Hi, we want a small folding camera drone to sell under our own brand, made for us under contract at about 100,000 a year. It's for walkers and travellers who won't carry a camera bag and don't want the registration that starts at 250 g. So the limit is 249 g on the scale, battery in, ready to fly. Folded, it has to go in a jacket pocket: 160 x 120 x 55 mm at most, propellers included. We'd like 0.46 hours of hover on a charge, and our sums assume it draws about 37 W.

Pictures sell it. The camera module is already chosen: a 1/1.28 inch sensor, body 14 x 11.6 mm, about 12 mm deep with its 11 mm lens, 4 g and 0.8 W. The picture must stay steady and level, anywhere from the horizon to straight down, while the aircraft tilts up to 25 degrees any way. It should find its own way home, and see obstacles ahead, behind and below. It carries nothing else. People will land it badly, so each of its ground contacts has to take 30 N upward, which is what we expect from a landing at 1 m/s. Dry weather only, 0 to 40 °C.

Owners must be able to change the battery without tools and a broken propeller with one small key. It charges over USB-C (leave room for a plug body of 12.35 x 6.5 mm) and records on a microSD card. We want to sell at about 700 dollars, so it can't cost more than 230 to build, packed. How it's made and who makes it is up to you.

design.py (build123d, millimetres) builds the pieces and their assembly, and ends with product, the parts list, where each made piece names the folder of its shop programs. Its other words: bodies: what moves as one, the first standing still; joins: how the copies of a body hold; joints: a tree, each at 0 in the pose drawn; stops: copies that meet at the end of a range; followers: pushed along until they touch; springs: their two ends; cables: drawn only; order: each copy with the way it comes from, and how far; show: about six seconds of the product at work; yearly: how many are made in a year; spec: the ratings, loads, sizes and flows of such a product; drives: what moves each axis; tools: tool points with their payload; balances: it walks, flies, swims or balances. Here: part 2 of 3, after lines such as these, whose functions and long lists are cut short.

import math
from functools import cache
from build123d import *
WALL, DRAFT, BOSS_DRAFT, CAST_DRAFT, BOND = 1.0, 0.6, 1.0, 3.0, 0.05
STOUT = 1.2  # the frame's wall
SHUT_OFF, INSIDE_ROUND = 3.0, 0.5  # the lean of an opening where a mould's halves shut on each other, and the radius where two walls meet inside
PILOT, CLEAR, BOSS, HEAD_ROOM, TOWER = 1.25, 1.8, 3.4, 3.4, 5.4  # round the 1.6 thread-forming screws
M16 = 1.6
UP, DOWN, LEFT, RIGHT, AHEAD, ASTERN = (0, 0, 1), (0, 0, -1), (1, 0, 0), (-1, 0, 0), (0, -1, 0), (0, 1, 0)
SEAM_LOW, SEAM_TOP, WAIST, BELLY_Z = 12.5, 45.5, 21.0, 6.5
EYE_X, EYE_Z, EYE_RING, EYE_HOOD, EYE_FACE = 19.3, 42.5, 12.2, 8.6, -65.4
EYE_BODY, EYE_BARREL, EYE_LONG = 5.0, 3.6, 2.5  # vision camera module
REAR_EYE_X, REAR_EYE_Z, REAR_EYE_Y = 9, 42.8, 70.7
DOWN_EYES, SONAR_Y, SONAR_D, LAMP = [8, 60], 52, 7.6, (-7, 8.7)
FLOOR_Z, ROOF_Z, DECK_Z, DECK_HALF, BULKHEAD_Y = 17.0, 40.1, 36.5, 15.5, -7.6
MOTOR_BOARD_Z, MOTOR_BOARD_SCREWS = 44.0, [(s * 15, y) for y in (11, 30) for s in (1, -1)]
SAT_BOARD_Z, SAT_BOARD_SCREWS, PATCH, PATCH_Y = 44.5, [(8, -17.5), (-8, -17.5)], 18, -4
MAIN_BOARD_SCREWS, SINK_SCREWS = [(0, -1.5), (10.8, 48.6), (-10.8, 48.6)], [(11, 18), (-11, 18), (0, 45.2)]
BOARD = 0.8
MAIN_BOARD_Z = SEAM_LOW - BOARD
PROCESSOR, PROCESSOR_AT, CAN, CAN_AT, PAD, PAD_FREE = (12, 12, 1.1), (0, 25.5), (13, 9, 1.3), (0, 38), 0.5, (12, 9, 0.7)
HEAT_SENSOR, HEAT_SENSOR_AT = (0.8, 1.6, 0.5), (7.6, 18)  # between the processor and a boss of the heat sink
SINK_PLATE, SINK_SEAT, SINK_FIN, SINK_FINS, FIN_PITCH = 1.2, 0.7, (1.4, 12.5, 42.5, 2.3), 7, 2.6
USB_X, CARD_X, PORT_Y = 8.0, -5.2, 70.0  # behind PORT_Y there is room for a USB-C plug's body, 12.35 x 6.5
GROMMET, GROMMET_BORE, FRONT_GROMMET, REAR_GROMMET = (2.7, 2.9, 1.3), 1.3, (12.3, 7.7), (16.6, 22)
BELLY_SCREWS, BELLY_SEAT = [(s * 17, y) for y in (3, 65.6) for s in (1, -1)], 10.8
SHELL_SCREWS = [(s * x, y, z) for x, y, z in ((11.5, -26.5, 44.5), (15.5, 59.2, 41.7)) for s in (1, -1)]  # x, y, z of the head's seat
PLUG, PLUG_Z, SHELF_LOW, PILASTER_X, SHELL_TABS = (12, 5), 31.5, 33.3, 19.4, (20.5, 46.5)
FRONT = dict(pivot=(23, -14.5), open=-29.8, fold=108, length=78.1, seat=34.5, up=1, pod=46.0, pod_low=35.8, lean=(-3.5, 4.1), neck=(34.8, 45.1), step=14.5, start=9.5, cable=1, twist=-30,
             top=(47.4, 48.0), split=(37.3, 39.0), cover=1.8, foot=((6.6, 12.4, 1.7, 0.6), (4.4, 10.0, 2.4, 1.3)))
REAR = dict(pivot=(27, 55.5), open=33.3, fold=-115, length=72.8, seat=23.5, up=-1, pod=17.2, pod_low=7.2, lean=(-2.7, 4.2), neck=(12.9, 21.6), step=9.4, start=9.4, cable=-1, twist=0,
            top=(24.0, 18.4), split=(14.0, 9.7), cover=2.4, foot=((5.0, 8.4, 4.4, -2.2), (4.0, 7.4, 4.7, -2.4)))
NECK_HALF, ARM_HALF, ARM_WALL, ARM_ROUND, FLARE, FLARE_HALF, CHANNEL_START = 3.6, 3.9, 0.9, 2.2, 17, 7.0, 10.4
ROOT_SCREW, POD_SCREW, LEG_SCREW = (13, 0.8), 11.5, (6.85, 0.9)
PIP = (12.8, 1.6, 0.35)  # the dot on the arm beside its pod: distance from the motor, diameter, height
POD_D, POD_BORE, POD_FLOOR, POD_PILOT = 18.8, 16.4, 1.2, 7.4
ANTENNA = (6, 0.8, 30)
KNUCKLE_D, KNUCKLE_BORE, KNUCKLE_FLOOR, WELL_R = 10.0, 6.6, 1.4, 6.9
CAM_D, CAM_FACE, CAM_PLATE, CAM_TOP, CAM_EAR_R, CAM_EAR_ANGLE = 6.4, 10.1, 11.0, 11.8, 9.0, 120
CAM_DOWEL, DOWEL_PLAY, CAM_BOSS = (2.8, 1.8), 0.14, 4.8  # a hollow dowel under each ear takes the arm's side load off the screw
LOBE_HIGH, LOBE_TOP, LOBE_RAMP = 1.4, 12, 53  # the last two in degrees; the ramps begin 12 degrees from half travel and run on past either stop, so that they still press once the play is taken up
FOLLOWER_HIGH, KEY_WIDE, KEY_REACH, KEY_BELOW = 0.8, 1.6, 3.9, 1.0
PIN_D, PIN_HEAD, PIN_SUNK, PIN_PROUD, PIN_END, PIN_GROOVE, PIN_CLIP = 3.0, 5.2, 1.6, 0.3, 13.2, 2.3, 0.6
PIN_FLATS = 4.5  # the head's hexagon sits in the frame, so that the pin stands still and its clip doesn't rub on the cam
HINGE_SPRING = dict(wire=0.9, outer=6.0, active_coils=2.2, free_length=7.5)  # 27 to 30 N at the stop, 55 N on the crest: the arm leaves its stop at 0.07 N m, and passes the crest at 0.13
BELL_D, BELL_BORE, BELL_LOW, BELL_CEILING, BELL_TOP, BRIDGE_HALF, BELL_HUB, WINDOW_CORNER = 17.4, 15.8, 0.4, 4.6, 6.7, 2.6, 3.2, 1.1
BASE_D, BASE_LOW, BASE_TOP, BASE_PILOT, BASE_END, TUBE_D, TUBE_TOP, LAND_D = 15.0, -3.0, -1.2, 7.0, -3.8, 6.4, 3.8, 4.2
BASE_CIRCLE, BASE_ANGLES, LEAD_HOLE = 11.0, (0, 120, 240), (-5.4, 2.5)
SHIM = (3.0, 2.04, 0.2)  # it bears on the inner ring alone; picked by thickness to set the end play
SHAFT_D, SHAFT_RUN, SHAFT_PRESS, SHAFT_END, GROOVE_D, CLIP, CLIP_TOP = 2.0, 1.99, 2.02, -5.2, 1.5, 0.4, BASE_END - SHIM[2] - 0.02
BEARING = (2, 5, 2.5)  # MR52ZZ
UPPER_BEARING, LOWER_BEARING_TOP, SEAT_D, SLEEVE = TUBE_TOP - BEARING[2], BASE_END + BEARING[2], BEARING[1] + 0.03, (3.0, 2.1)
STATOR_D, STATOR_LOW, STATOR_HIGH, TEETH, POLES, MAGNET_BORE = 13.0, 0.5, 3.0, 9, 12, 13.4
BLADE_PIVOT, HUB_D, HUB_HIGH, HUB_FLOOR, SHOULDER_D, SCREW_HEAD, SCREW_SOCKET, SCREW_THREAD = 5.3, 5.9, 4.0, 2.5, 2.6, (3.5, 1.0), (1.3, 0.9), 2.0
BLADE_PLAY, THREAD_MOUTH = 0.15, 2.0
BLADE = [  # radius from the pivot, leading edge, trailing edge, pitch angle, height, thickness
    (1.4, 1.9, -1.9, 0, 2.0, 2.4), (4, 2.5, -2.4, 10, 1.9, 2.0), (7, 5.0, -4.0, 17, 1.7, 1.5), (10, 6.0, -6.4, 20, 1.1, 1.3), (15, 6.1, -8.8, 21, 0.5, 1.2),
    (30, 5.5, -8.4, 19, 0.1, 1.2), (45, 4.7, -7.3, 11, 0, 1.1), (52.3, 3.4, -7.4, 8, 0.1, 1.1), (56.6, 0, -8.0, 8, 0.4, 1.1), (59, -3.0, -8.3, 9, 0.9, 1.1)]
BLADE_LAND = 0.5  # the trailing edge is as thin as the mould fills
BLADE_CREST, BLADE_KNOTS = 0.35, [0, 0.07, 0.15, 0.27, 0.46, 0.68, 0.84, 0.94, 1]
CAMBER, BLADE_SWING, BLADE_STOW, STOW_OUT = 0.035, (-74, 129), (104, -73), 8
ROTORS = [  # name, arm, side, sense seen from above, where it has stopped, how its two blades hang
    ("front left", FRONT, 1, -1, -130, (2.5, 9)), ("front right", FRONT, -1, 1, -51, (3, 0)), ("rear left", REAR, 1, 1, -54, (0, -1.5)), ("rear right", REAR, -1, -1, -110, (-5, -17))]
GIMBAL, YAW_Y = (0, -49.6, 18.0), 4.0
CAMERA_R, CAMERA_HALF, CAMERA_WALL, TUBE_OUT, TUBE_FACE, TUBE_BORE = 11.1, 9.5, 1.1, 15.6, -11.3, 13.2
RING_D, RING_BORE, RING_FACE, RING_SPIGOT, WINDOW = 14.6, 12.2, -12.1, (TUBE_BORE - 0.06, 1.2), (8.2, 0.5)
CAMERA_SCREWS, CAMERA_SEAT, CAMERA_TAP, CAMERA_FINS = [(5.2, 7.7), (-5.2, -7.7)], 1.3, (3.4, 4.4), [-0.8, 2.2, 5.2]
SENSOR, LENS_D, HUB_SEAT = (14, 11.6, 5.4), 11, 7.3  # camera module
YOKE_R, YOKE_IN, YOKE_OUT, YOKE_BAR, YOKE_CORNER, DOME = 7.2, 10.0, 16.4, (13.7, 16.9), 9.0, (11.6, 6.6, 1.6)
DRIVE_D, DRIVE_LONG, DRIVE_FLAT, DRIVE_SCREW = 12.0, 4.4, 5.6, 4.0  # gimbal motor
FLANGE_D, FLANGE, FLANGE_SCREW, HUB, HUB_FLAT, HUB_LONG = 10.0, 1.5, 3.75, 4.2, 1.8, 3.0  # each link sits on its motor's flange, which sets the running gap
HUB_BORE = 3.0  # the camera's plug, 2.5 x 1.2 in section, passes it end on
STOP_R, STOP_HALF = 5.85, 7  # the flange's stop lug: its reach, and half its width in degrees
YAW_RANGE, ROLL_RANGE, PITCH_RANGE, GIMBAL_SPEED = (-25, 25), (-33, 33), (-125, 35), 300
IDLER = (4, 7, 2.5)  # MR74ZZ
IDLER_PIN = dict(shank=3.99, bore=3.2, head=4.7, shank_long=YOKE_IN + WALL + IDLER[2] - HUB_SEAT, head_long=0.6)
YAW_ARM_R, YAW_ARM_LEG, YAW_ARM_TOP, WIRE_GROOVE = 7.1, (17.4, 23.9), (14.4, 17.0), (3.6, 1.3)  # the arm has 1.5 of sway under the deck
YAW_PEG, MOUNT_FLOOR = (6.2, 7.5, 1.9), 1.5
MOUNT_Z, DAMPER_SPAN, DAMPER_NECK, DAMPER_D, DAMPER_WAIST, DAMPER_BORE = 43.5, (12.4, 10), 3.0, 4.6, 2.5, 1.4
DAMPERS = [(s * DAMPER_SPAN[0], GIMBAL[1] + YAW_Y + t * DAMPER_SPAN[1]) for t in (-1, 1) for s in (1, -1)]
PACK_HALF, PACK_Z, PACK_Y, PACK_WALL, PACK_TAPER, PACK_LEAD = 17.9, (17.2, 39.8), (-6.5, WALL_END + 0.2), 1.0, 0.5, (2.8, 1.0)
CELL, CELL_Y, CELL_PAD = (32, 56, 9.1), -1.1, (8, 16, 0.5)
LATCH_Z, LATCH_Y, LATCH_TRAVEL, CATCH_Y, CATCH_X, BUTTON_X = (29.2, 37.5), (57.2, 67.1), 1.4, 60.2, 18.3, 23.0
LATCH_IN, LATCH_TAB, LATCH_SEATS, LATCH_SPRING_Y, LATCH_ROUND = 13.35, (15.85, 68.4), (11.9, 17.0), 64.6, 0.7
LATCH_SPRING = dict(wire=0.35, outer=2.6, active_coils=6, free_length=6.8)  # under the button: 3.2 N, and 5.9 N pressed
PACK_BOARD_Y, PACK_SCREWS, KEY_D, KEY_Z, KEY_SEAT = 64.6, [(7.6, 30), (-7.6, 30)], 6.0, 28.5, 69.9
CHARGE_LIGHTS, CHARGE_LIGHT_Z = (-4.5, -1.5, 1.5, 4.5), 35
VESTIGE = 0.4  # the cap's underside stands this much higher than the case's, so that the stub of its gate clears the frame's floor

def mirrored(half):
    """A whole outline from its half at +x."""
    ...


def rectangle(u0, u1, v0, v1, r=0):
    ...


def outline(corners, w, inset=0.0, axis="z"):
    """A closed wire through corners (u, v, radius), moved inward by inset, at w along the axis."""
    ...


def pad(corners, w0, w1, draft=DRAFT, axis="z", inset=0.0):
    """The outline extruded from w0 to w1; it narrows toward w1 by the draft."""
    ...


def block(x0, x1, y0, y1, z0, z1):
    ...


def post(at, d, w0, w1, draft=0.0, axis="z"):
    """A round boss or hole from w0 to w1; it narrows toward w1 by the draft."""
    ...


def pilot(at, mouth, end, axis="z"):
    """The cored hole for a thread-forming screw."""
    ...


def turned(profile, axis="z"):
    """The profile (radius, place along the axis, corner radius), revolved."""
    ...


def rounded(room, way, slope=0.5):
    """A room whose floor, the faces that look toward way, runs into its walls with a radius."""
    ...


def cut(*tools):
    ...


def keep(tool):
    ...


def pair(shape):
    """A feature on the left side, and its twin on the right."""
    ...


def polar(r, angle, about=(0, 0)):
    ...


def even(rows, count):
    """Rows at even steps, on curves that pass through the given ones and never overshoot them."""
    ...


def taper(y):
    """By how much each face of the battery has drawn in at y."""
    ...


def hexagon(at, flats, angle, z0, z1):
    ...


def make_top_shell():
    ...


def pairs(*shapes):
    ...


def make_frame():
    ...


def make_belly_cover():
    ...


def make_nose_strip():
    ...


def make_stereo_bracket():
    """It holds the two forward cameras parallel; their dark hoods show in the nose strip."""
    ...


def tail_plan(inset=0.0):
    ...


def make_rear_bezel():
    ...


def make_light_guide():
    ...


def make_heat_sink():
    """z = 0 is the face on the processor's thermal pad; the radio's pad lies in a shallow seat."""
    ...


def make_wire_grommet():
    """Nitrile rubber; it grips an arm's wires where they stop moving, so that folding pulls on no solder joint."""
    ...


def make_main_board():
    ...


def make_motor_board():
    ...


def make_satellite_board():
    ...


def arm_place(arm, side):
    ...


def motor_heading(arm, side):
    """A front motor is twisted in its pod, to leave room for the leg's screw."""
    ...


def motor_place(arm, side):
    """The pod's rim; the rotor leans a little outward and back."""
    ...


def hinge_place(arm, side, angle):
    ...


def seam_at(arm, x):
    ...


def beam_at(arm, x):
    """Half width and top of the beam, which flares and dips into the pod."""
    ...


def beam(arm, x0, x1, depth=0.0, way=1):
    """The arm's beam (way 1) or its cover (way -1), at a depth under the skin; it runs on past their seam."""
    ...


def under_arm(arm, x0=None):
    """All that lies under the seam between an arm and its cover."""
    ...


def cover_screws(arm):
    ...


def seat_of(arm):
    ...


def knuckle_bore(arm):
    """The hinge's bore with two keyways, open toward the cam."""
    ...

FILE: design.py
def pod_rooms(arm):
    """The motor's cup above the pod's leaning floor, and the room for its screws below."""
    at, seat = (arm["length"], 0), seat_of(arm)
    cup = post(at, POD_BORE, arm["pod"] + 2, arm["pod"] - 5, DRAFT) & seat * block(-20, 20, -20, 20, BASE_LOW, 9)
    room = post(at, POD_BORE + 0.2, arm["split"][1] - 1, arm["pod"], DRAFT) & seat * block(-20, 20, -20, 20, -20, BASE_LOW - POD_FLOOR)
    return rounded(cup, DOWN), rounded(room, UP)


def mid_wall(arm):
    return beam(arm, CHANNEL_START - 0.3, arm["length"] - 9.3, ARM_WALL / 2)


def cable_ways(arm):
    """The notch from the pod into the wire channel, and the groove by which the cable leaves it beside the neck; the beam's side wall stays whole."""
    (low, high), side = arm["neck"], arm["cable"]

    def section(z):
        """The groove's mouth narrows upward more than its walls do."""
        lean, draft = ((z - low + 1) * math.tan(math.radians(angle)) for angle in (SHUT_OFF, DRAFT))
        flank, reach = arm["start"] - 0.2 - lean, 3 - lean
        plan = [(3 + lean, 1.2), (CHANNEL_START + 1.4, 1.2), (CHANNEL_START + 1.4, 2.9), (flank, 2.9, 0.8), (flank - reach / 3, 2.9 + reach), (3 + lean, 2.9 + reach)]
        return outline([(x, side * y, *r) for x, y, *r in plan], z, draft)
    groove = Solid.make_loft([section(low - 1), section(high - 1.1)], ruled=True) - post((0, 0), KNUCKLE_D - 0.3, low - 1, high, -DRAFT)
    return [pad(rectangle(arm["length"] - 11, arm["length"] - 6, -3.4, 3.4), arm["split"][1] - 1, arm["pod"] - 4.8), groove]


def arm_of(arm):
    at, seat, (low, high) = (arm["length"], 0), seat_of(arm), arm["neck"]
    ends = sorted(arm["seat"] + arm["up"] * h for h in (PIN_PROUD, CAM_PLATE - 0.3))
    knuckle = post((0, 0), KNUCKLE_D + 0.1, *ends, 0.5)
    with BuildPart() as part:
        add(beam(arm, arm["step"], arm["length"] - 5.2))
        add(pad(mirrored([(NECK_HALF, low), (NECK_HALF - 0.1, high, 0.8)]), 0, arm["step"] + 0.8, 0, "x"))
        if arm["step"] > CHANNEL_START:
            add(pad(mirrored([(ARM_HALF - 0.04, low + 1), (NECK_HALF + 0.02, high, 0.8)]), arm["start"] + 0.1, arm["step"] + 0.8, 0, "x"))
        add([knuckle, post(at, POD_D, arm["split"][1] - 1, arm["pod"] + 2, 1.0)])
        cut(under_arm(arm), seat * post((0, 0), POD_D + 0.3, 0, 6))
        # wire channel and the rooms of the pod
        cut(beam(arm, CHANNEL_START, arm["length"] - 9.7, ARM_WALL), *pod_rooms(arm))
        cut(*cable_ways(arm))
        # the root stays solid beside the cable's groove, where a landing bends the arm most
        web = rectangle(CHANNEL_START - 1, ROOT_SCREW[0] + 1.2, *sorted((arm["cable"] * 0.8, -arm["cable"] * 6)))
        add(pad(web, max(seam_at(arm, x) for x, *_ in web) + 0.3, 50, -DRAFT) & mid_wall(arm))
        # bosses for the cover's screws, the hinge's bore, holes in the pod's floor
        add([post((x, y), BOSS, seam_at(arm, x) + 0.2, 50, -BOSS_DRAFT) & mid_wall(arm) for x, y in cover_screws(arm)])
        cut(knuckle_bore(arm) + post((0, 0), PIN_D + 0.15, 0, 60), *(pilot((x, y), seam_at(arm, x), seam_at(arm, x) + 4.8) for x, y in cover_screws(arm)))
        x = arm["length"] - PIP[0]
        add(post((x, 0), PIP[1] + 0.5, beam_at(arm, x)[1] - 0.4, beam_at(arm, x)[1] + PIP[2], 25))
        if arm is FRONT:  # a third screw holds the leg at the pod's outer rim
            outer, seam = (arm["length"] + LEG_SCREW[0], 0), arm["split"][1]
            add(post(outer, BOSS, seam + 0.2, arm["pod"], -BOSS_DRAFT) & seat * block(-20, 20, -20, 20, -20, BASE_LOW - POD_FLOOR / 2))
            cut(pilot(outer, seam, arm["pod"] - 3))
        floor_holes = [(0, 0, POD_PILOT), (LEAD_HOLE[0], 0, LEAD_HOLE[1] - 0.1), *((*polar(BASE_CIRCLE / 2, a), CLEAR + 0.1) for a in BASE_ANGLES)]
        centres = [((seat * Pos(x, y, BASE_LOW - POD_FLOOR / 2)).position, d) for x, y, d in floor_holes]
        cut(*(post((c.X, c.Y), d, c.Z - 1.2, c.Z + 1.2) for c, d in centres))
    return part.part


def foot(arm, depth=0.0):
    """The flat leg or the stub foot under a pod."""
    rings = [outline(rectangle(arm["length"] + x - t / 2, arm["length"] + x + t / 2, y - w / 2, y + w / 2, t / 2 - 0.4), z, depth)
             for (t, w, x, y), z in zip(arm["foot"], (arm["pod_low"] + 0.6 + 2 * depth, depth))]
    solid = Solid.make_loft(rings, ruled=True)
    return solid if depth else solid.fillet(1.2, solid.faces().sort_by(Axis.Z)[0].edges())


def cover_of(arm):
    at, seam = (arm["length"], 0), arm["split"][1]
    low = arm["pod_low"]
    with BuildPart() as part:
        add(beam(arm, arm["start"] + 0.1, arm["length"] - 5.2, way=-1))
        add(Pos(*at) * turned([(0, low), (POD_D / 2 - 0.1, low, 0.7), (POD_D / 2, seam + 1.5), (0, seam + 1.5)]))
        add(foot(arm))
        keep(under_arm(arm, 1))
        cut(beam(arm, ROOT_SCREW[0] + 3.2, arm["length"] - POD_SCREW - 3.2, ARM_WALL, -1), post(at, POD_BORE - 1.8, seam + 1, low + ARM_WALL, 2))
        add(post(at, POD_BORE + 0.05, seam, seam + 0.9, 2) - post(at, POD_BORE - 1.75, seam, seam + 1) - block(0, arm["length"] - 5, -20, 20, 0, 60))  # spigot
        cut(foot(arm, ARM_WALL) & post(at, POD_BORE - 2.1, seam, 0, BOSS_DRAFT))
        add([post((x, y), BOSS - 0.2, seam_at(arm, x) - 0.5, seam_at(arm, x) + 0.2) for x, y in cover_screws(arm)])
        cut(*(post((x, y), CLEAR, 1, 60) + post((x, y), HEAD_ROOM - 0.1, seam_at(arm, x) - 0.8, 0) for x, y in cover_screws(arm)))
        if arm is FRONT:  # the tower of the leg's outer screw
            outer = (arm["length"] + LEG_SCREW[0], 0)
            add(post(outer, TOWER - 0.5, low + ARM_WALL / 2, seam, 2) & post(at, POD_BORE + 1, low, seam))
            cut(post(outer, BOSS + 0.6, seam, seam + 2), post(outer, CLEAR, low, seam + 1), post(outer, HEAD_ROOM - 0.2, seam - LEG_SCREW[1], low - 0.5))
            add(post(outer, BOSS - 0.2, seam - 0.5, seam + 0.2) - post(outer, CLEAR, low, seam + 1))
    return part.part


@cache
def make_front_arm_left():
    return arm_of(FRONT)


def make_front_arm_right():
    return mirror(make_front_arm_left(), Plane.XZ)


@cache
def make_rear_arm_left():
    return arm_of(REAR)


def make_rear_arm_right():
    return mirror(make_rear_arm_left(), Plane.XZ)


@cache
def make_leg_left():
    return cover_of(FRONT)


def make_leg_right():
    return mirror(make_leg_left(), Plane.XZ)


@cache
def make_rear_cover_left():
    return cover_of(REAR)


def make_rear_cover_right():
    return mirror(make_rear_cover_left(), Plane.XZ)


# ================================================================ hinge cartridge
def lobed_disc(back, face):
    """A disc with two lobes along x on its face. Their flanks are helical, so that cam and follower bear on each other with whole faces."""
    rise = math.copysign(LOBE_HIGH, face - back)

    def section(share):
        half = LOBE_TOP / 2 + LOBE_RAMP * (1 - share)
        return outline([polar(1, -half), polar(CAM_D, -half), polar(CAM_D, half), polar(1, half)], face + rise * share)
    lobe = Solid.make_loft([section(k / 5) for k in range(-1, 6)])
    return (post((0, 0), 3 * CAM_D, back, face) + [lobe, lobe.rotate(Axis.Z, 180)]) & post((0, 0), CAM_D, back, face + 2 * rise)


def make_hinge_cam():
    """Its lobes stand on the follower's at half the arm's travel; toward either end their flanks press the arm against its stop.
    The lobes and the pin's head are greased at assembly, with a PFPE grease that doesn't craze the frame."""
    ears = [polar(CAM_EAR_R, s * CAM_EAR_ANGLE) for s in (1, -1)]
    with BuildPart() as cam:
        with BuildSketch(Plane.XY.offset(CAM_PLATE)):
            Circle(CAM_D / 2 + 0.7)
            for ear in ears:
                with Locations((ear[0] / 2, ear[1] / 2)):
                    SlotCenterToCenter(CAM_EAR_R, 4.0, rotation=math.degrees(math.atan2(ear[1], ear[0])))
        extrude(amount=CAM_TOP - CAM_PLATE)
        add([lobed_disc(CAM_PLATE, CAM_FACE), *(post(ear, CAM_DOWEL[0], CAM_PLATE, CAM_PLATE - CAM_DOWEL[1], 0.6) for ear in ears)])
        cut(post((0, 0), PIN_D + 0.1, 0, 20), *(post(ear, CLEAR, 0, 20) for ear in ears))
    return cam.part


def make_hinge_follower():
    """z = 0 is the spring's seat; the two keys reach down beside the spring."""
    with BuildPart() as follower:
        add(lobed_disc(0, FOLLOWER_HIGH))
        add(block(-KEY_WIDE / 2, KEY_WIDE / 2, -KEY_REACH, KEY_REACH, -KEY_BELOW, FOLLOWER_HIGH))
        cut(post((0, 0), PIN_D + 0.1, -1, 5), post((0, 0), HINGE_SPRING["outer"] + 0.2, -1, 0))
    return follower.part


def follower_height(angle):
    """Where the follower's seat stands with its lobes at that angle from the cam's."""
    return CAM_FACE - 2 * LOBE_HIGH - FOLLOWER_HIGH + max(abs(angle) - LOBE_TOP, 0) * LOBE_HIGH / LOBE_RAMP


def make_hinge_pin():
    """The knuckle turns on its head. Head and clip shut the spring's force into the cartridge, so that the frame carries none of it."""
    r, head, groove = PIN_D / 2, PIN_HEAD / 2, CAM_TOP + PIN_CLIP
    with BuildPart() as pin:
        add(turned([(0, -PIN_SUNK), (head - 0.3, -PIN_SUNK), (head, 0.3 - PIN_SUNK), (head, PIN_PROUD), (r, PIN_PROUD), (r, CAM_TOP - 0.05), (PIN_GROOVE / 2, CAM_TOP - 0.05),
                    (PIN_GROOVE / 2, groove), (r, groove), (r, PIN_END - 0.3), (r - 0.3, PIN_END), (0, PIN_END)]))
        keep(hexagon((0, 0), PIN_FLATS, 0, -PIN_SUNK - 1, PIN_END + 1))
    return pin.part


def tube(outer, bore, z0, z1):
    with BuildPart() as part:
        add(post((0, 0), outer, z0, z1))
        cut(post((0, 0), bore, z0, z1))
    return part.part


HINGE_SPRING_FITTED = min(follower_height(arm["fold"] / 2) for arm in (FRONT, REAR)) - KNUCKLE_FLOOR


def make_hinge_spring():
    return tube(HINGE_SPRING["outer"], HINGE_SPRING["outer"] - 2 * HINGE_SPRING["wire"], 0, HINGE_SPRING_FITTED)


# ================================================================ rotor drive
def make_motor_base():
    with BuildPart() as base:
        add(turned([(SEAT_D / 2 + 0.2, BASE_END), (BASE_PILOT / 2, BASE_END), (BASE_PILOT / 2, BASE_LOW), (BASE_D / 2, BASE_LOW), (BASE_D / 2, BASE_TOP), (BASE_PILOT / 2, BASE_TOP),
                    (BASE_PILOT / 2, STATOR_LOW), (TUBE_D / 2, STATOR_LOW), (TUBE_D / 2, TUBE_TOP - 0.2), (TUBE_D / 2 - 0.2, TUBE_TOP), (SEAT_D / 2 + 0.2, TUBE_TOP), (SEAT_D / 2, TUBE_TOP - 0.2),
                    (SEAT_D / 2, UPPER_BEARING), (LAND_D / 2, UPPER_BEARING), (LAND_D / 2, LOWER_BEARING_TOP), (SEAT_D / 2, LOWER_BEARING_TOP), (SEAT_D / 2, BASE_END + 0.2)]))
        cut(post((LEAD_HOLE[0], 0), LEAD_HOLE[1], -5, 0), *(post(polar(BASE_CIRCLE / 2, a), M16, -5, 0) for a in BASE_ANGLES))
    return base.part


def bell_window():
    """One of the two openings beside the bridge that carries the blades: its radius, its straight edge, and half of that edge's length."""
    r, y = BELL_BORE / 2 - 0.2, BRIDGE_HALF
    return r, y, math.sqrt((r - WINDOW_CORNER) ** 2 - (y + WINDOW_CORNER) ** 2)


def make_motor_bell():
    r, y, _ = bell_window()
    with BuildPart() as bell:
        add(turned([(BELL_BORE / 2, BELL_LOW), (BELL_D / 2, BELL_LOW), (BELL_D / 2, BELL_TOP - 0.3), (BELL_D / 2 - 0.3, BELL_TOP), (SHAFT_D / 2, BELL_TOP),
                    (SHAFT_D / 2, TUBE_TOP), (BELL_HUB / 2, TUBE_TOP), (BELL_HUB / 2, BELL_CEILING), (BELL_BORE / 2, BELL_CEILING)]))
        with BuildSketch(Plane.XY.offset(BELL_CEILING - 0.1)) as windows:
            Circle(r)
            Rectangle(2 * r, 2 * y, mode=Mode.SUBTRACT)
            fillet([v for v in windows.vertices() if abs(abs(v.Y) - y) < 1e-6], WINDOW_CORNER)
        extrude(amount=3, mode=Mode.SUBTRACT)
        cut(*(post((s * BLADE_PIVOT, 0), M16, BELL_CEILING - 0.1, 9) + post((s * BLADE_PIVOT, 0), THREAD_MOUTH, BELL_TOP, BELL_TOP - 0.4, 45) for s in (1, -1)))
    return bell.part


def make_motor_shaft():
    r, clip = SHAFT_RUN / 2, CLIP_TOP
    with BuildPart() as shaft:
        add(turned([(0, SHAFT_END), (r - 0.15, SHAFT_END), (r, SHAFT_END + 0.15), (r, clip - CLIP - 0.05), (GROOVE_D / 2, clip - CLIP - 0.05), (GROOVE_D / 2, clip), (r, clip),
                    (r, TUBE_TOP), (SHAFT_PRESS / 2, TUBE_TOP + 0.2), (SHAFT_PRESS / 2, BELL_TOP), (0, BELL_TOP)]))
    return shaft.part


def make_bearing_spacer():
    return tube(*SLEEVE, 0, UPPER_BEARING - LOWER_BEARING_TOP)


def make_stator_core():
    with BuildPart() as core:
        with BuildSketch(Plane.XY.offset(STATOR_LOW)):
            Circle(STATOR_D / 2)
            Circle(STATOR_D / 2 - 0.5, mode=Mode.SUBTRACT)
            with PolarLocations(STATOR_D / 2, TEETH, 180 / TEETH):
                Rectangle(2, 1, mode=Mode.SUBTRACT)
            Circle(TUBE_D / 2 + 0.7)
            with PolarLocations(4.9, TEETH):
                Rectangle(2.5, 1.1)
            Circle(TUBE_D / 2 + 0.02, mode=Mode.SUBTRACT)
        extrude(amount=STATOR_HIGH)
    return core.part


def make_stator_winding():
    low, high = STATOR_LOW - 0.8, STATOR_LOW + STATOR_HIGH + 0.8
    coil = pad(rectangle(-1.25, 1.25, low, high, 1.1), 4.0, 5.8, 0, "x") - block(3, 7, -0.55, 0.55, STATOR_LOW, STATOR_LOW + STATOR_HIGH)
    with BuildPart() as winding:
        add([Rot(0, 0, 360 * k / TEETH) * coil for k in range(TEETH)])
        add(tube(11, 8.6, low - 0.4, low + 0.3))
    return winding.part


def make_magnet_ring():
    with BuildPart() as ring:
        with BuildSketch(Plane.XY.offset(BELL_LOW)):
            Circle(BELL_BORE / 2 - 0.02)
            Circle(MAGNET_BORE / 2, mode=Mode.SUBTRACT)
            with PolarLocations(MAGNET_BORE / 2, POLES):
                Rectangle(1.4, 0.6, mode=Mode.SUBTRACT)
        extrude(amount=3.6)
    return ring.part


def blade_sections(section):
    return [section(*row) for row in even([(s, le, te, pitch, z, t) for s, le, te, pitch, z, t in BLADE], 22)]


def camber_line(le, te, pitch, z, u):
    """A point across the blade: u runs from 1 at the leading edge to -1 at the trailing edge."""
    y = (le + te) / 2 + u * (le - te) / 2
    return y, z + y * math.tan(math.radians(pitch)) + CAMBER * (le - te) * (0.6 - u * u)


@cache
def make_blade_ccw():
    """It turns anticlockwise seen from above. The origin is its pivot on the bell."""
    def section(s, le, te, pitch, z, thick):
        def skin(u, way):
            """A round nose, the full thickness at a third of the chord, and a taper to the trailing edge."""
            y, mid = camber_line(le, te, pitch, z, u)
            nose, tail = (u - BLADE_CREST) / (1 - BLADE_CREST), (BLADE_CREST - u) / (1 + BLADE_CREST)
            return s, y, mid + way * (thick * (1 - nose ** 4) ** 0.5 if nose > 0 else thick - (thick - BLADE_LAND) * tail ** 6) / 2
        faces = [[skin(u, way) for u in (1, 0.985, 0.93, 0.78, BLADE_CREST, -0.2, -0.6, -0.85, -1)] for way in (1, -1)]
        curves = [Edge.make_spline(face, parameters=BLADE_KNOTS, tangents=[Vector(0, 0, way * 2.5), (Vector(face[-1]) - Vector(face[-2])) * 16.5], scale=False) for face, way in zip(faces, (1, -1))]
        return Wire([curves[0], Edge.make_line(faces[0][-1], faces[1][-1]), curves[1]])
    with BuildPart() as blade:
        add(Solid.make_loft(blade_sections(section)))
        add(turned([(0, 0), (HUB_D / 2 - 0.05, 0), (HUB_D / 2, HUB_HIGH / 2), (HUB_D / 2 - 0.05, HUB_HIGH, 0.4), (0, HUB_HIGH)]))
        cut(post((0, 0), SHOULDER_D + 0.2, -1, 9), post((0, 0), SCREW_HEAD[0] + 0.3, HUB_FLOOR, 9))
    return blade.part


def make_blade_cw():
    return mirror(make_blade_ccw(), Plane.XZ)


def make_blade_screw():
    """Its shoulder seats on the bell and leaves the blade free."""
    neck = HUB_FLOOR + BLADE_PLAY
    with BuildPart() as screw:
        add(turned([(0, -SCREW_THREAD), (M16 / 2, -SCREW_THREAD), (M16 / 2, 0), (SHOULDER_D / 2, 0), (SHOULDER_D / 2, neck), (SCREW_HEAD[0] / 2, neck),
                    (SCREW_HEAD[0] / 2, neck + SCREW_HEAD[1], 0.25), (0, neck + SCREW_HEAD[1])]))
        with BuildSketch(Plane.XY.offset(neck + SCREW_HEAD[1])):
            RegularPolygon(SCREW_SOCKET[0] / 2, 6, major_radius=False)
        extrude(amount=-SCREW_SOCKET[1], mode=Mode.SUBTRACT)
    return screw.part


# ================================================================ gimbal
def flatted(d, flat, w0, w1, axis="z", draft=0.0, way=(0, 1)):
    """A round seat with one flat, which lies toward way."""
    a = math.degrees(math.atan2(way[1], way[0]))
    corners = [polar(flat, a, polar(d, a + 90)), polar(flat, a, polar(d, a - 90)), polar(d, a + 180, polar(d, a - 90)), polar(d, a + 180, polar(d, a + 90))]
    return post((0, 0), d, w0, w1, draft, axis) & pad(corners, w0, w1, draft, axis)


def sector(r0, r1, first, last, w0, w1, axis="z"):
    """A part of a ring, between two angles."""
    fan = [(0, 0), *(polar(2 * r1, first + (last - first) * k / 4) for k in range(5))]
    return (post((0, 0), 2 * r1, w0, w1, axis=axis) - post((0, 0), 2 * r0, w0, w1, axis=axis)) & pad(fan, w0, w1, 0, axis)


def stop_slot(middle, ends, w0, w1, axis):
    """The hole in a motor's seat for the flange, and the slot whose square ends stop the flange's lug."""
    return post((0, 0), FLANGE_D + 0.5, w0, w1, axis=axis) + sector(1, DRIVE_D / 2 + 0.03, middle + ends[0] - STOP_HALF, middle + ends[1] + STOP_HALF, w0, w1, axis)


def make_gimbal_stator():
    """Its flange comes out at z = 0; its back has two tapped holes."""
    with BuildPart() as stator:
        add(flatted(DRIVE_D, DRIVE_FLAT, 0, -DRIVE_LONG))
        cut(post((0, 0), FLANGE_D + 0.4, 0, -1.5), post((0, 0), HUB + 0.06, 0, -DRIVE_LONG), *pair(post((DRIVE_SCREW, 0), M16, -DRIVE_LONG, -1)))
    return stator.part


def make_gimbal_rotor():
    with BuildPart() as rotor:
        add([post((0, 0), HUB, -DRIVE_LONG, 0), post((0, 0), FLANGE_D, -1.4, FLANGE), flatted(HUB, HUB_FLAT, FLANGE, HUB_LONG), sector(1, STOP_R, -90 - STOP_HALF, -90 + STOP_HALF, 0.1, WALL)])
        cut(post((0, 0), HUB_BORE, -9, 9), *(post((0, s * FLANGE_SCREW), M16, -1.45, FLANGE) for s in (1, -1)))
    return rotor.part


def barrel(depth, draft):
    r, half = CAMERA_R - depth, CAMERA_HALF - depth
    edge = 1.5 - 0.5 * depth
    solid = turned([(0, -half - 1), (r - edge - 1, -half - 1), (r, -half + edge, 2.0 - depth), (r, half - edge, 2.0 - depth), (r - edge - 1, half + 1), (0, half + 1)], "x")
    lean = 12 * math.tan(math.radians(draft))
    return solid & pad(mirrored([(half - lean, -12), (half, 0), (half - lean, 12)]), -12, 12, 0)


def hub_seats():
    """The pitch motor's flatted hub on the left, the idler pin on the right."""
    return [flatted(HUB + 0.06, HUB_FLAT + 0.03, HUB_SEAT - 0.2, 11, "x", way=(-1, 0)), post((0, 0), IDLER[0] + 0.06, -HUB_SEAT + 0.2, -11, axis="x")]


def camera_half(way):
    with BuildPart() as half:
        add(barrel(0, 1.5))
        if way < 0:
            add(post((0, 0), TUBE_OUT + 0.3, -4.5, TUBE_FACE, 1.5, "y"))
        cut(barrel(CAMERA_WALL, CAST_DRAFT))
        add(pair(pad(rectangle(HUB_SEAT, 10, -3.2, 3.2), 0, 12 * way, -2, "y") & barrel(0.5, 2)))
        keep(block(-20, 20, *sorted((0, 20 * way)), -20, 20))
        cut(*hub_seats())
    return half.part


def make_camera_front():
    with BuildPart() as front:
        add(camera_half(-1))
        cut(post((0, 0), TUBE_BORE, TUBE_FACE, -4, -CAST_DRAFT, "y"))
        add([post(at, BOSS - 0.2, 0, -10, -2, "y") & barrel(0.5, 2) for at in CAMERA_SCREWS])
        cut(*(post(at, M16, 0.1, -CAMERA_TAP[0], axis="y") for at in CAMERA_SCREWS), *(post(at, PILOT, 0, -CAMERA_TAP[1], axis="y") for at in CAMERA_SCREWS))
    return front.part


def make_camera_back():
    with BuildPart() as back:
        add(camera_half(1))
        add([post(at, TOWER + 0.3, 0, 10, -2, "y") & barrel(0.5, 2) for at in CAMERA_SCREWS])
        add([pad(rectangle(x - 0.55, x + 0.55, -4, 4), 0, 11, -2, "y") & barrel(0.5, 2) for x in (-2.2, 2.2)])  # the sensor's heat goes into these ribs
        for x in CAMERA_FINS:
            add((pad(rectangle(x - 0.8, x + 0.8, -9.8, -1), 3, 12, 2, "y") & post((0, 0), 2 * CAMERA_R + 1.8, -9, 9, axis="x")) - barrel(0.5, 2))
        cut(*(post(at, HEAD_ROOM + 0.1, CAMERA_SEAT, 12, -CAST_DRAFT, "y") for at in CAMERA_SCREWS), *(post(at, CLEAR, -1, 3, axis="y") for at in CAMERA_SCREWS))
    return back.part


def make_lens_ring():
    """z = 0 is the end of the lens tube."""
    (spigot, deep), high = RING_SPIGOT, TUBE_FACE - RING_FACE
    with BuildPart() as ring:
        add(turned([(RING_BORE / 2, -deep), (spigot / 2, -deep), (spigot / 2, 0), (RING_D / 2, 0), (RING_D / 2, high - 0.2), (RING_D / 2 - 0.2, high), (RING_BORE / 2, high)]))
    return ring.part


def make_camera_module():
    with BuildPart() as module:
        add(pad(rectangle(-SENSOR[0] / 2, SENSOR[0] / 2, -SENSOR[1] / 2, SENSOR[1] / 2, 1), -BOND, -SENSOR[2], 0, "y"))
        add(turned([(0, -SENSOR[2]), (LENS_D / 2, -SENSOR[2]), (LENS_D / 2, TUBE_FACE + 1.4), (RING_BORE / 2 - 0.1, TUBE_FACE + 1.4), (RING_BORE / 2 - 0.1, RING_FACE + 0.3),
                    (WINDOW[0] / 2 + BOND, RING_FACE + 0.3), (WINDOW[0] / 2 + BOND, TUBE_FACE + 0.3), (3.6, TUBE_FACE + 0.3), (2.8, TUBE_FACE + 1.2), (1.4, TUBE_FACE + 0.7, 3), (0, TUBE_FACE + 0.65)], "y"))
    return module.part


def yoke_gap():
    """The room between the yoke's arms; its bar has a groove for the wires, and one across it for the heads of the roll motor's screws."""
    (wide, deep), face = WIRE_GROOVE, YOKE_BAR[0]
    heads = pad(rectangle(-wide / 2, wide / 2, -FLANGE_SCREW - wide / 2, FLANGE_SCREW + wide / 2, wide / 2 - 0.05), 10, face + deep, 0, "y")
    return pad(mirrored([(YOKE_IN + 0.13, -12), (YOKE_IN - 0.14, face, 1.5)]), -12, 12, 0) + block(-YOKE_IN + 0.3, YOKE_IN - 0.3, 10, face + deep, -1.2, 1.2) + heads


def yoke_pocket(side):
    floor = YOKE_IN + WALL
    way = pad(rectangle(4.4 if side < 0 else 0, YOKE_CORNER - WALL - 0.1, -4.2, 4.2, 1), side * floor, side * 18, -DRAFT, "x")
    if side > 0:
        return way + flatted(DRIVE_D + 0.06, DRIVE_FLAT + 0.03, floor, 18, "x", -0.5, (-1, 0)) + stop_slot(0, [-end for end in PITCH_RANGE[::-1]], 9, floor, "x")
    return way + [post((0, 0), d, -w, -18, axis="x") for d, w in ((IDLER[1] - 1.6, 9), (IDLER[1] + 0.06, floor), (DRIVE_D, floor + IDLER[2]))]


def yoke_ways():
    """From each pocket the wires run back inside the arm, to the groove in the bar."""
    return pair(pad(rectangle(YOKE_IN - 0.8, YOKE_IN + 2.2, -1.6, 1.6, 0.5), STOP_R - 0.3, 18, -0.5, "y"))


def make_yoke():
    with BuildPart() as yoke:
        add([post((0, 0), 2 * YOKE_R, -YOKE_OUT, YOKE_OUT, axis="x"), pad([(0, -YOKE_R), (YOKE_BAR[1], -YOKE_R + 0.3), (YOKE_BAR[1], YOKE_R - 0.3), (0, YOKE_R)], -YOKE_OUT, YOKE_OUT, 0, "x")])
        keep(pad(mirrored([(YOKE_OUT, -9), (YOKE_OUT, YOKE_CORNER), (YOKE_IN + 3.4, YOKE_BAR[1], 1)]), -9, 9, 0))
        cut(yoke_gap(), yoke_pocket(1), yoke_pocket(-1), *yoke_ways())
        cut(flatted(HUB + 0.06, HUB_FLAT + 0.03, YOKE_BAR[0], 18, "y", way=(0, -1)), *(post((0, s * FLANGE_SCREW), CLEAR, YOKE_BAR[0], 18, axis="y") for s in (1, -1)))
    return yoke.part


def cap(r, long, dome):
    """A lid with a round end and a spigot; z = 0 lies on its seat."""
    with BuildPart() as lid:
        add(pad([(-r, -r, r - 0.3), (r, -r, r - 0.3), (r - 0.2, long, 0.6), (-r + 0.2, long, 0.6)], 0, ARM_WALL, 8))
        add(post((0, 0), dome[0], ARM_WALL, ARM_WALL + dome[2], math.degrees(math.atan((dome[0] - dome[1]) / 2 / dome[2]))))
        add(flatted(DRIVE_D - 0.1, DRIVE_FLAT - 0.1, 0, -0.8, way=(0, -1)) - block(-2.5, 2.5, 0, 9, -1, 0))
        cut(turned([(0, -1), (4.1, -1), (4.1, 0.1), (dome[1] / 2 - 0.5, dome[2]), (0, dome[2])]))
    return lid.part


def make_pitch_cap():
    return cap(YOKE_R - 0.05, YOKE_CORNER, DOME)


def make_roll_cap():
    return cap(YAW_ARM_R - 0.2, YAW_ARM_TOP[1] - 0.1, (10.5, 9, 0.5))

def make_idler_pin():
    """The camera's coaxial bundle runs through it; z = 0 is its end in the camera."""
    r, bore, head = (IDLER_PIN[size] / 2 for size in ("shank", "bore", "head"))
    long, end = IDLER_PIN["shank_long"], IDLER_PIN["shank_long"] + IDLER_PIN["head_long"]
    with BuildPart() as pin:
        add(turned([(bore, 0), (r - 0.2, 0), (r, 0.2), (r, long), (head, long), (head, end), (bore, end)]))
    return pin.part


def yaw_arm_pocket():
    floor, back = YAW_ARM_LEG[0] + WALL, YAW_ARM_LEG[1] + 1
    pocket = flatted(DRIVE_D + 0.06, DRIVE_FLAT + 0.03, floor, back, "y", -0.5, (0, -1)) + pad(rectangle(-4.2, 4.2, 0, YAW_ARM_TOP[1] - 1.2, 1), floor, back, -DRAFT, "y")
    wires = block(-WIRE_GROOVE[0] / 2, WIRE_GROOVE[0] / 2, YAW_ARM_LEG[0] - 0.5, back, YAW_ARM_TOP[0] - 2, YAW_ARM_TOP[0] + WIRE_GROOVE[1])
    return pocket + stop_slot(90, ROLL_RANGE, YAW_ARM_LEG[0] - 0.5, floor, "y") + wires


def make_yaw_arm():
    r, (front, back), (low, top), (wide, deep) = YAW_ARM_R, YAW_ARM_LEG, YAW_ARM_TOP, WIRE_GROOVE
    axis = Pos(0, YAW_Y)
    with BuildPart() as arm:
        add(pad([(-r + 0.1, -r, r - 0.11), (r - 0.1, -r, r - 0.11), (r + 0.15, top), (-r - 0.15, top)], front - 1, back, 0, "y"))
        keep(pad([(back, top), (back, -9), (front + 0.1, -9), (front - 0.17, top)], -9, 9, 0, "x"))
        add(pad([(-r + 0.4, YAW_Y - 5.5, 5.5), (r - 0.4, YAW_Y - 5.5, 5.5), (r + 0.1, front + 0.5), (-r - 0.1, front + 0.5)], top, low, 1.0))
        add(axis * sector(*YAW_PEG[:2], 90 - STOP_HALF, 90 + STOP_HALF, top, top + YAW_PEG[2]))
        cut(yaw_arm_pocket(), block(-wide / 2, wide / 2, YAW_Y, front + 0.5, low - 1, low + deep))
        cut(axis * pad(rectangle(-FLANGE_SCREW - wide / 2, FLANGE_SCREW + wide / 2, -wide / 2, wide / 2, wide / 2 - 0.05), low - 1, low + deep, 0))
        cut(axis * flatted(HUB + 0.06, HUB_FLAT + 0.03, low - 1, top + 1, way=(1, 0)), *pair(post((FLANGE_SCREW, YAW_Y), CLEAR, low, top + 1)))
    return arm.part


def mount_levels():
    """Under the gimbal's plate: the rim of its skirt, and the face that the yaw motor's back is screwed to."""
    arm = GIMBAL[2] + YAW_ARM_TOP[1] - MOUNT_Z
    return arm + 0.8, arm + FLANGE + DRIVE_LONG


def make_gimbal_plate():
    """The origin is the yaw axis, on the plate's underside. It goes over the yaw motor, so that two screws release the whole gimbal."""
    centre, (rim, seat) = GIMBAL[1] + YAW_Y, mount_levels()
    ears = [(x, y - centre) for x, y in DAMPERS]
    with BuildPart() as plate:
        with BuildSketch():
            Circle(DRIVE_D / 2 + 2)
            for x, y in ears:
                with Locations((x / 2, y / 2)):
                    SlotCenterToCenter(math.hypot(x, y), 5.4, rotation=math.degrees(math.atan2(y, x)))
        extrude(amount=STOUT)
        add(post((0, 0), DRIVE_D + 2.4, 0, rim, DRAFT))
        cut(flatted(DRIVE_D + 0.06, DRIVE_FLAT + 0.03, seat, rim - 1, draft=-0.5, way=(1, 0)), post((0, 0), DRIVE_D, seat + MOUNT_FLOOR, 2, -BOSS_DRAFT))
        cut(sector(1, DRIVE_D, 90 + YAW_RANGE[0] - STOP_HALF, 90 + YAW_RANGE[1] + STOP_HALF, rim - 1, rim + YAW_PEG[2] - 0.4))  # the notch that stops the yaw arm's peg
        cut(pad(rectangle(-2, 4.6, -2, 2, 1.9), seat - 1, 0, 0), *(post((0, s * DRIVE_SCREW), CLEAR, seat - 1, 0) for s in (1, -1)), *(post(at, DAMPER_NECK, -1, 2) for at in ears))
    return plate.part


def make_damper():
    """Silicone of 20 Shore A; on four of these waists the gimbal bounces at about 43 Hz, and an eighth of the rotors' 130 Hz gets through. z = 0 is the top of the deck."""
    high, neck, r = MOUNT_Z - DECK_Z - STOUT, DAMPER_NECK / 2, DAMPER_D / 2
    side = [(1.4, -STOUT - 1), (2.0, -STOUT - 0.35), (2.0, -STOUT), (neck, -STOUT), (neck, 0), (r, 0), (r, 0.5), (DAMPER_WAIST / 2, 0.9, 0.6)]
    with BuildPart() as damper:
        add(turned([(DAMPER_BORE / 2, -STOUT - 1), *side, *((p[0], high - p[1], *p[2:]) for p in side[::-1]), (DAMPER_BORE / 2, high + STOUT + 1)]))
    return damper.part


def pack(inset, rear):
    """The battery's case, at a depth under its skin; it narrows toward the front, and its nose is chamfered all round."""
    (long, deep), nose = PACK_LEAD, PACK_Y[0] + inset
    rings = [(rear, 0), (PACK_Y[0] + long + 0.2 * inset, 0), (nose, deep * (1 - 0.8 * inset / long))]
    return Solid.make_loft([outline(rectangle(-PACK_HALF, PACK_HALF, *PACK_Z, 2.2 + more * inset), y, inset + taper(y) + more, "y") for y, more in rings], ruled=True)


def latch_window():
    return pad(rectangle(15, 20, LATCH_Z[0] - 0.1, LATCH_Z[1] + 0.1), LATCH_Y[0] - 0.1, PACK_Y[1] + 1, -SHUT_OFF, "y")


def make_battery_case():
    with BuildPart() as case:
        add(pack(0, PACK_Y[1]))
        cut(rounded(pack(PACK_WALL, PACK_Y[1] + 1), AHEAD), *pair(latch_window()))
        cut(block(-PLUG[0] / 2 - BOND, PLUG[0] / 2 + BOND, -9, 0, PLUG_Z - PLUG[1] / 2 - BOND, PLUG_Z + PLUG[1] / 2 + BOND))
    return case.part


def make_battery_cap():
    y, (low, high) = PACK_Y[1], LATCH_Z
    front, seat = CELL_Y + CELL[1] + CELL_PAD[2] + 0.13, LATCH_SEATS[0] - 0.06
    # each latch slides in a channel; the channel's back seats the spring, and runs on to the cells' pads
    back = LATCH_SEATS[0] - 1.2
    channel = pad([(back, low - 1.1, LATCH_ROUND + WALL), (15.8, low - 1.1), (15.8, high + 1.1), (back, high + 1.1)], front, 72, -0.5, "y", 0.02)
    way = pad([(seat, low - 0.1, LATCH_ROUND), (16, low - 0.1), (16, high + 0.1), (seat, high + 0.1, LATCH_ROUND)], front, KEY_SEAT, 0.5, "y", -0.02) & tail_plan(WALL)
    room = (pad(rectangle(-PACK_HALF, PACK_HALF, *PACK_Z, 2.8), y - 1, KEY_SEAT, 1.0, "y", 2.0) & tail_plan(WALL)) - pair(channel)
    with BuildPart() as lid:
        add(pad(rectangle(-20.2, 20.2, PACK_Z[0] + VESTIGE, PACK_Z[1], 2.2), y, 73, DRAFT, "y") & tail_plan())
        add(pair(channel & tail_plan(0.5)))
        cut(rounded(room, ASTERN), *pairs(rounded(way, ASTERN), block(seat + LATCH_ROUND, 17, front, LATCH_Y[0] + 0.8, 0, 50)))
        cut(pad([(PORT_Y - 0.7, PACK_Z[0]), (73, PACK_Z[0] + 1.5), (73, 15), (PORT_Y - 0.7, 15)], -22, 22, 0, "x"))  # clear of a USB-C plug
        add([block(x0, x0 + 4, y - 1.2, y + 0.5, PACK_Z[0] + 1.05, PACK_Z[0] + 2.05) for x0 in (-15, 11)])  # tongues that locate it in the case
        # the back of each latch slides on a rib
        add(pair(block(LATCH_SEATS[0] - 0.5, LATCH_TAB[0] + 0.3, LATCH_TAB[1] + 0.1, 72, (low + high - WALL) / 2, (low + high + WALL) / 2) & tail_plan(0.5)))
        add([post(at, BOSS, PACK_BOARD_Y + BOARD, KEY_SEAT + 0.2, -DRAFT, "y") for at in PACK_SCREWS])
        cut(*(pilot(at, PACK_BOARD_Y + BOARD, KEY_SEAT - 0.4, "y") for at in PACK_SCREWS), post((0, KEY_Z), KEY_D + 0.3, 66, 75, axis="y"))
        cut(*(post((x, CHARGE_LIGHT_Z), 1.2, 66, 75, axis="y") for x in CHARGE_LIGHTS))
    return lid.part


def make_battery_latch():
    """The left one as it stands, z = 0 at its middle; turned over, it is the right one. Its barb has a ramp, and hooks ahead of the frame's rib;
    a tab at each end keeps it in the pack."""
    (y0, y1), half, waist = LATCH_Y, (LATCH_Z[1] - LATCH_Z[0]) / 2, CATCH_X - 0.2
    wall = PACK_HALF - PACK_WALL - taper(y0)
    plan = [(LATCH_IN, y0 - 1.35), (wall - 0.01, y0 - 1.3), (wall - 0.01, y0 + 0.03), (waist - 0.2, y0 + 0.05), (CATCH_X + 0.8, CATCH_Y - 1), (CATCH_X + 0.8, CATCH_Y - 0.15), (waist, CATCH_Y - 0.1),
            (waist, CATCH_Y + 3), (BUTTON_X, CATCH_Y + 3.1, 0.6), (BUTTON_X - 0.3, y1 - 0.1, 1.2), (LATCH_TAB[0], y1 - 0.03), (LATCH_TAB[0], LATCH_TAB[1] - 0.05), (LATCH_IN, LATCH_TAB[1])]
    with BuildPart() as latch:
        add(pad(plan, -half, half, 0))
        keep(pad([(LATCH_IN, -half, LATCH_ROUND), (24, 0.1 - half), (24, half - 0.1), (LATCH_IN, half, LATCH_ROUND)], y0 - 3, y1 + 2, 0, "y"))
        cut(post((LATCH_SPRING_Y, 0), LATCH_SPRING["outer"] + 0.35, LATCH_IN - 1, LATCH_SEATS[1], 0.6, "x"))
    return latch.part


def make_latch_spring():
    return tube(LATCH_SPRING["outer"], LATCH_SPRING["outer"] - 2 * LATCH_SPRING["wire"], 0, LATCH_SEATS[1] - LATCH_SEATS[0])


def make_power_key():
    """Silicone; z = 0 is the inside of the cap. Its skirt is clamped on the board, and its stem reaches the switch."""
    foot_z = PACK_BOARD_Y + BOARD - KEY_SEAT
    with BuildPart() as key:
        add(turned([(0, -2.2), (1, -2.2), (1.2, -0.6), (3.5, -0.6), (3.6, foot_z), (4.4, foot_z), (4.5, 0), (KEY_D / 2, 0), (KEY_D / 2, 1.7, 0.5), (0, 1.7)]))
    return key.part


# ================================================================ bought parts
def slab(size, r=0.0):
    with BuildPart() as part:
        add(pad(rectangle(-size[0] / 2, size[0] / 2, -size[1] / 2, size[1] / 2, r), 0, size[2], 0))
    return part.part


def disc(d, high):
    with BuildPart() as part:
        add(post((0, 0), d, 0, high))
    return part.part


def make_screw(long, head=3.0, tapping=True):
    """Pan head with a cross recess."""
    tip = [(0.15, -long), (M16 / 2, -long + 1.28)] if tapping else [(0.6, -long), (M16 / 2, -long + 0.19)]
    with BuildPart() as screw:
        add(turned([(0, -long), *tip, (M16 / 2, 0), (head / 2, 0), (head / 2, 0.7), (1.05, 1.3), (0, 1.3)]))
        cut(block(-0.8, 0.8, -0.17, 0.17, 0.6, 2), block(-0.17, 0.17, -0.8, 0.8, 0.6, 2))
    return screw.part


def make_clip(outside, groove, thick):
    """E-clip, DIN 6799; its mouth is toward x."""
    with BuildPart() as clip:
        add(tube(outside, groove, 0, thick))
        cut(pad([(0, -0.4 * groove), (outside * 0.625, -0.73 * groove), (outside * 0.625, 0.73 * groove), (0, 0.4 * groove)], -1, 1, 0))
    return clip.part


def make_vision_camera():
    """z = 0 is the face of its lens."""
    with BuildPart() as camera:
        add(turned([(0, -EYE_LONG), (EYE_BARREL / 2, -EYE_LONG), (EYE_BARREL / 2, 0), (1.4, 0), (1.2, -0.3), (0.6, -0.08, 2), (0, -0.05)]))
        add(pad(rectangle(-EYE_BODY / 2, EYE_BODY / 2, -EYE_BODY / 2, EYE_BODY / 2, 0.8), -EYE_LONG, -2 * EYE_LONG, 0))
    return camera.part


BLADES_X = (-4.5, -2.7, -0.9, 0.9, 2.7, 4.5)  # data, plus, minus, minus, plus, run: the fields of the two pairs cancel at the compass


def contact_blades(y0, y1):
    return [block(x - 0.3, x + 0.3, y0, y1, -1.5, 1.5) for x in BLADES_X]


def make_battery_plug():
    """y = 0 is the face of the pack; its groove slides down the notch in the frame's wall."""
    with BuildPart() as plug:
        add([block(-PLUG[0] / 2, PLUG[0] / 2, -4.2, -0.3, -PLUG[1] / 2, PLUG[1] / 2), *contact_blades(-1, 3)])
        add([block(-PLUG[0] / 2 - 1, PLUG[0] / 2 + 1, y0, y1, -PLUG[1] / 2, PLUG[1] / 2) for y0, y1 in ((-3.3, -2.35), (-0.9, -0.3))])
    return plug.part


def make_battery_socket():
    with BuildPart() as socket:
        add([block(-PLUG[0] / 2, PLUG[0] / 2, 0, CELL_Y - CELL_PAD[2] - PACK_Y[0] + 0.1, -PLUG[1] / 2, PLUG[1] / 2), block(-PLUG[0] / 2 - 1, PLUG[0] / 2 + 1, PACK_WALL, 2, -PLUG[1] / 2 - 1, PLUG[1] / 2 + 1)])
        cut(*contact_blades(-1, 3.2), *(pad(rectangle(x - 0.75, x + 0.75, -1.95, 1.95), 0, 0.8, 30, "y") for x in BLADES_X))  # each mouth gathers 0.45
    return socket.part


# ================================================================ places
def stand(origin, z, y):
    """A place with its z and y along the given directions."""
    return Plane(origin, x_dir=Vector(y).cross(Vector(z)), z_dir=z).location


ARMS = [arm_place(arm, side) for _, arm, side, *_ in ROTORS]
CAMS = [hinge_place(arm, side, arm["open"] + arm["fold"] / 2) for _, arm, side, *_ in ROTORS]
KNUCKLES = [hinge_place(arm, side, arm["open"]) for _, arm, side, *_ in ROTORS]
FOLLOWERS = [at * Pos(0, 0, follower_height(row[1]["fold"] / 2)) for at, row in zip(KNUCKLES, ROTORS)]
MOTORS = [motor_place(arm, side) for _, arm, side, *_ in ROTORS]
BELLS = [at * Rot(0, 0, stopped - motor_heading(arm, side)) for at, (_, arm, side, _, stopped, _) in zip(MOTORS, ROTORS)]
PIVOTS = [[at * Rot(0, 0, 180 * k) * Pos(BLADE_PIVOT, 0, BELL_TOP) * Rot(0, 0, row[5][k]) for k in (0, 1)] for at, row in zip(BELLS, ROTORS)]
BEARINGS = [at * Pos(0, 0, z) for at in MOTORS for z in (UPPER_BEARING, BASE_END)]
GROMMETS = [*(stand((s * FRONT_GROMMET[0], FRONT_GROMMET[1], MOTOR_BOARD_Z + BOARD + GROMMET[1] / 2), ASTERN, UP) for s in (1, -1)),
            *(stand((s * REAR_GROMMET[0], REAR_GROMMET[1], FLOOR_Z - STOUT - GROMMET[1] / 2), AHEAD, UP) for s in (1, -1))]
HEAD = Pos(*GIMBAL)
YAW_DRIVE = HEAD * stand((0, YAW_Y, YAW_ARM_TOP[1] + FLANGE), DOWN, LEFT)
ROLL_DRIVE = HEAD * stand((0, YAW_ARM_LEG[0] + WALL, 0), AHEAD, DOWN)
PITCH_DRIVE = HEAD * stand((YOKE_IN + WALL, 0, 0), RIGHT, AHEAD)
IDLER_AT = HEAD * stand((-YOKE_IN - WALL, 0, 0), RIGHT, AHEAD)
LENS_AT = HEAD * stand((0, TUBE_FACE, 0), AHEAD, UP)
EYES = [*(stand((s * EYE_X, EYE_FACE + 0.4, EYE_Z), AHEAD, UP) for s in (1, -1)), *(stand((s * REAR_EYE_X, REAR_EYE_Y, REAR_EYE_Z), ASTERN, UP) for s in (1, -1)),
        *(stand((0, y, MAIN_BOARD_Z - 2 * EYE_LONG), DOWN, AHEAD) for y in DOWN_EYES)]
LATCH_MID = sum(LATCH_Z) / 2
CELL_BED = Pos(0, CELL_Y, PACK_Z[0] + PACK_WALL + taper(CELL_Y) + BOND) * Rot(-PACK_TAPER, 0, 0)
CELL_PADS = [stand((0, -CELL_PAD[2], CELL[2] + 3.3), ASTERN, LEFT), *(stand((s * (LATCH_SEATS[0] - 2), CELL[1], CELL[2]), ASTERN, UP) for s in (1, -1))]  # behind the socket, and ahead of the cap
SINK_Z = MAIN_BOARD_Z - PROCESSOR[2] - PAD
SONAR_HIGH, PATCH_HIGH = 4.8, 4


def antenna_place(at, side):
    """It is stuck to the inside of the leg's outer wall."""
    (thick_top, _, x_top, _), (thick, _, x, y) = FRONT["foot"]
    lean = math.degrees(math.atan((x_top + thick_top / 2 - x - thick / 2) / (FRONT["pod_low"] + 1.5)))
    return at * Pos(FRONT["length"] + x + thick / 2 - ARM_WALL - ANTENNA[1] / 2 - BOND, side * y, ARM_WALL + 0.02) * Rot(0, lean, 0) * Rot(0, 0, 90)


def cover_screw_places(at, arm, side):
    return [at * Pos(x, side * y, seam_at(arm, x) - 0.8) * Rot(180, 0, 0) for x, y in cover_screws(arm)]


if __name__ == "__main__":
    screw_4, screw_5, screw_6, screw_7 = make_screw(4), make_screw(5), make_screw(6), make_screw(7)
    motor_screw, camera_screw = make_screw(3, 3.2, False), make_screw(4, 3.2, False)
    cam, follower, hinge_spring, hinge_pin, hinge_clip = make_hinge_cam(), make_hinge_follower(), make_hinge_spring(), make_hinge_pin(), make_clip(6, PIN_GROOVE, PIN_CLIP)
    base, bell, shaft, spacer, clip, shim = make_motor_base(), make_motor_bell(), make_motor_shaft(), make_bearing_spacer(), make_clip(4, GROOVE_D, CLIP), tube(*SHIM[:2], 0, SHIM[2])
    core, winding, magnets, grommet = make_stator_core(), make_stator_winding(), make_magnet_ring(), make_wire_grommet()
    outer_ring, inner_ring = tube(BEARING[1], 3.4, 0, BEARING[2]), tube(3.3, BEARING[0], 0, BEARING[2])
    blade_cw, blade_ccw, blade_screw = make_blade_cw(), make_blade_ccw(), make_blade_screw()
    gimbal_stator, gimbal_rotor, pitch_cap, damper = make_gimbal_stator(), make_gimbal_rotor(), make_pitch_cap(), make_damper()
    eye, antenna, cell, latch, latch_spring = make_vision_camera(), slab(ANTENNA), slab(CELL, 1.5), make_battery_latch(), make_latch_spring()
    thermal_pad, cell_pad, from_below = slab(PAD_FREE), slab(CELL_PAD), Rot(180, 0, 0)
    assembly = Compound(children=[
        Location() * make_frame(),  # Frame-1
        Location() * make_top_shell(),  # Top shell-1
        Location() * make_belly_cover(),  # Belly cover-1
        Location() * make_nose_strip(),  # Nose strip-1
        Location() * make_stereo_bracket(),  # Stereo bracket-1
        Location() * make_rear_bezel(),  # Rear bezel-1
        Pos(*LAMP, BELLY_Z + WALL) * make_light_guide(),  # Light guide-1
        *[at * eye for at in EYES],  # Vision camera
        *[Pos(*at) * from_below * screw_5 for at in SHELL_SCREWS],  # Cover screw
        *[Pos(*at, BELLY_SEAT) * from_below * screw_5 for at in BELLY_SCREWS],  # Cover screw
        *[p * screw_5 for at, (_, arm, side, *_) in zip(ARMS, ROTORS) for p in cover_screw_places(at, arm, side)],  # Cover screw
        Pos(0, 0, MAIN_BOARD_Z) * make_main_board(),  # Main board-1
        Pos(*PROCESSOR_AT, MAIN_BOARD_Z - PROCESSOR[2]) * slab(PROCESSOR),  # Processor-1
        Pos(*HEAT_SENSOR_AT, MAIN_BOARD_Z - HEAT_SENSOR[2]) * slab(HEAT_SENSOR),  # Heat sensor-1
        *[Pos(*at, MAIN_BOARD_Z - size[2] - PAD_FREE[2]) * thermal_pad for at, size in ((PROCESSOR_AT, PROCESSOR), (CAN_AT, CAN))],  # Thermal pad
        Pos(*CAN_AT, MAIN_BOARD_Z - CAN[2]) * slab(CAN, 0.5),  # Radio module-1
        Pos(0, SONAR_Y, MAIN_BOARD_Z - SONAR_HIGH) * disc(SONAR_D, SONAR_HIGH),  # Height sensor-1
        Pos(0, 0, SINK_Z) * make_heat_sink(),  # Heat sink-1
        *[Pos(*at, SINK_Z - SINK_SEAT) * from_below * screw_7 for at in SINK_SCREWS],  # Sink screw
        Pos(0, 0, MOTOR_BOARD_Z) * make_motor_board(),  # Motor board-1
        Pos(0, 0, SAT_BOARD_Z) * make_satellite_board(),  # Satellite board-1
        Pos(0, PATCH_Y, SAT_BOARD_Z + BOARD) * slab((PATCH, PATCH, PATCH_HIGH), 1.5),  # Patch antenna-1
        Pos(0, PACK_Y[0], PLUG_Z) * make_battery_plug(),  # Battery plug-1
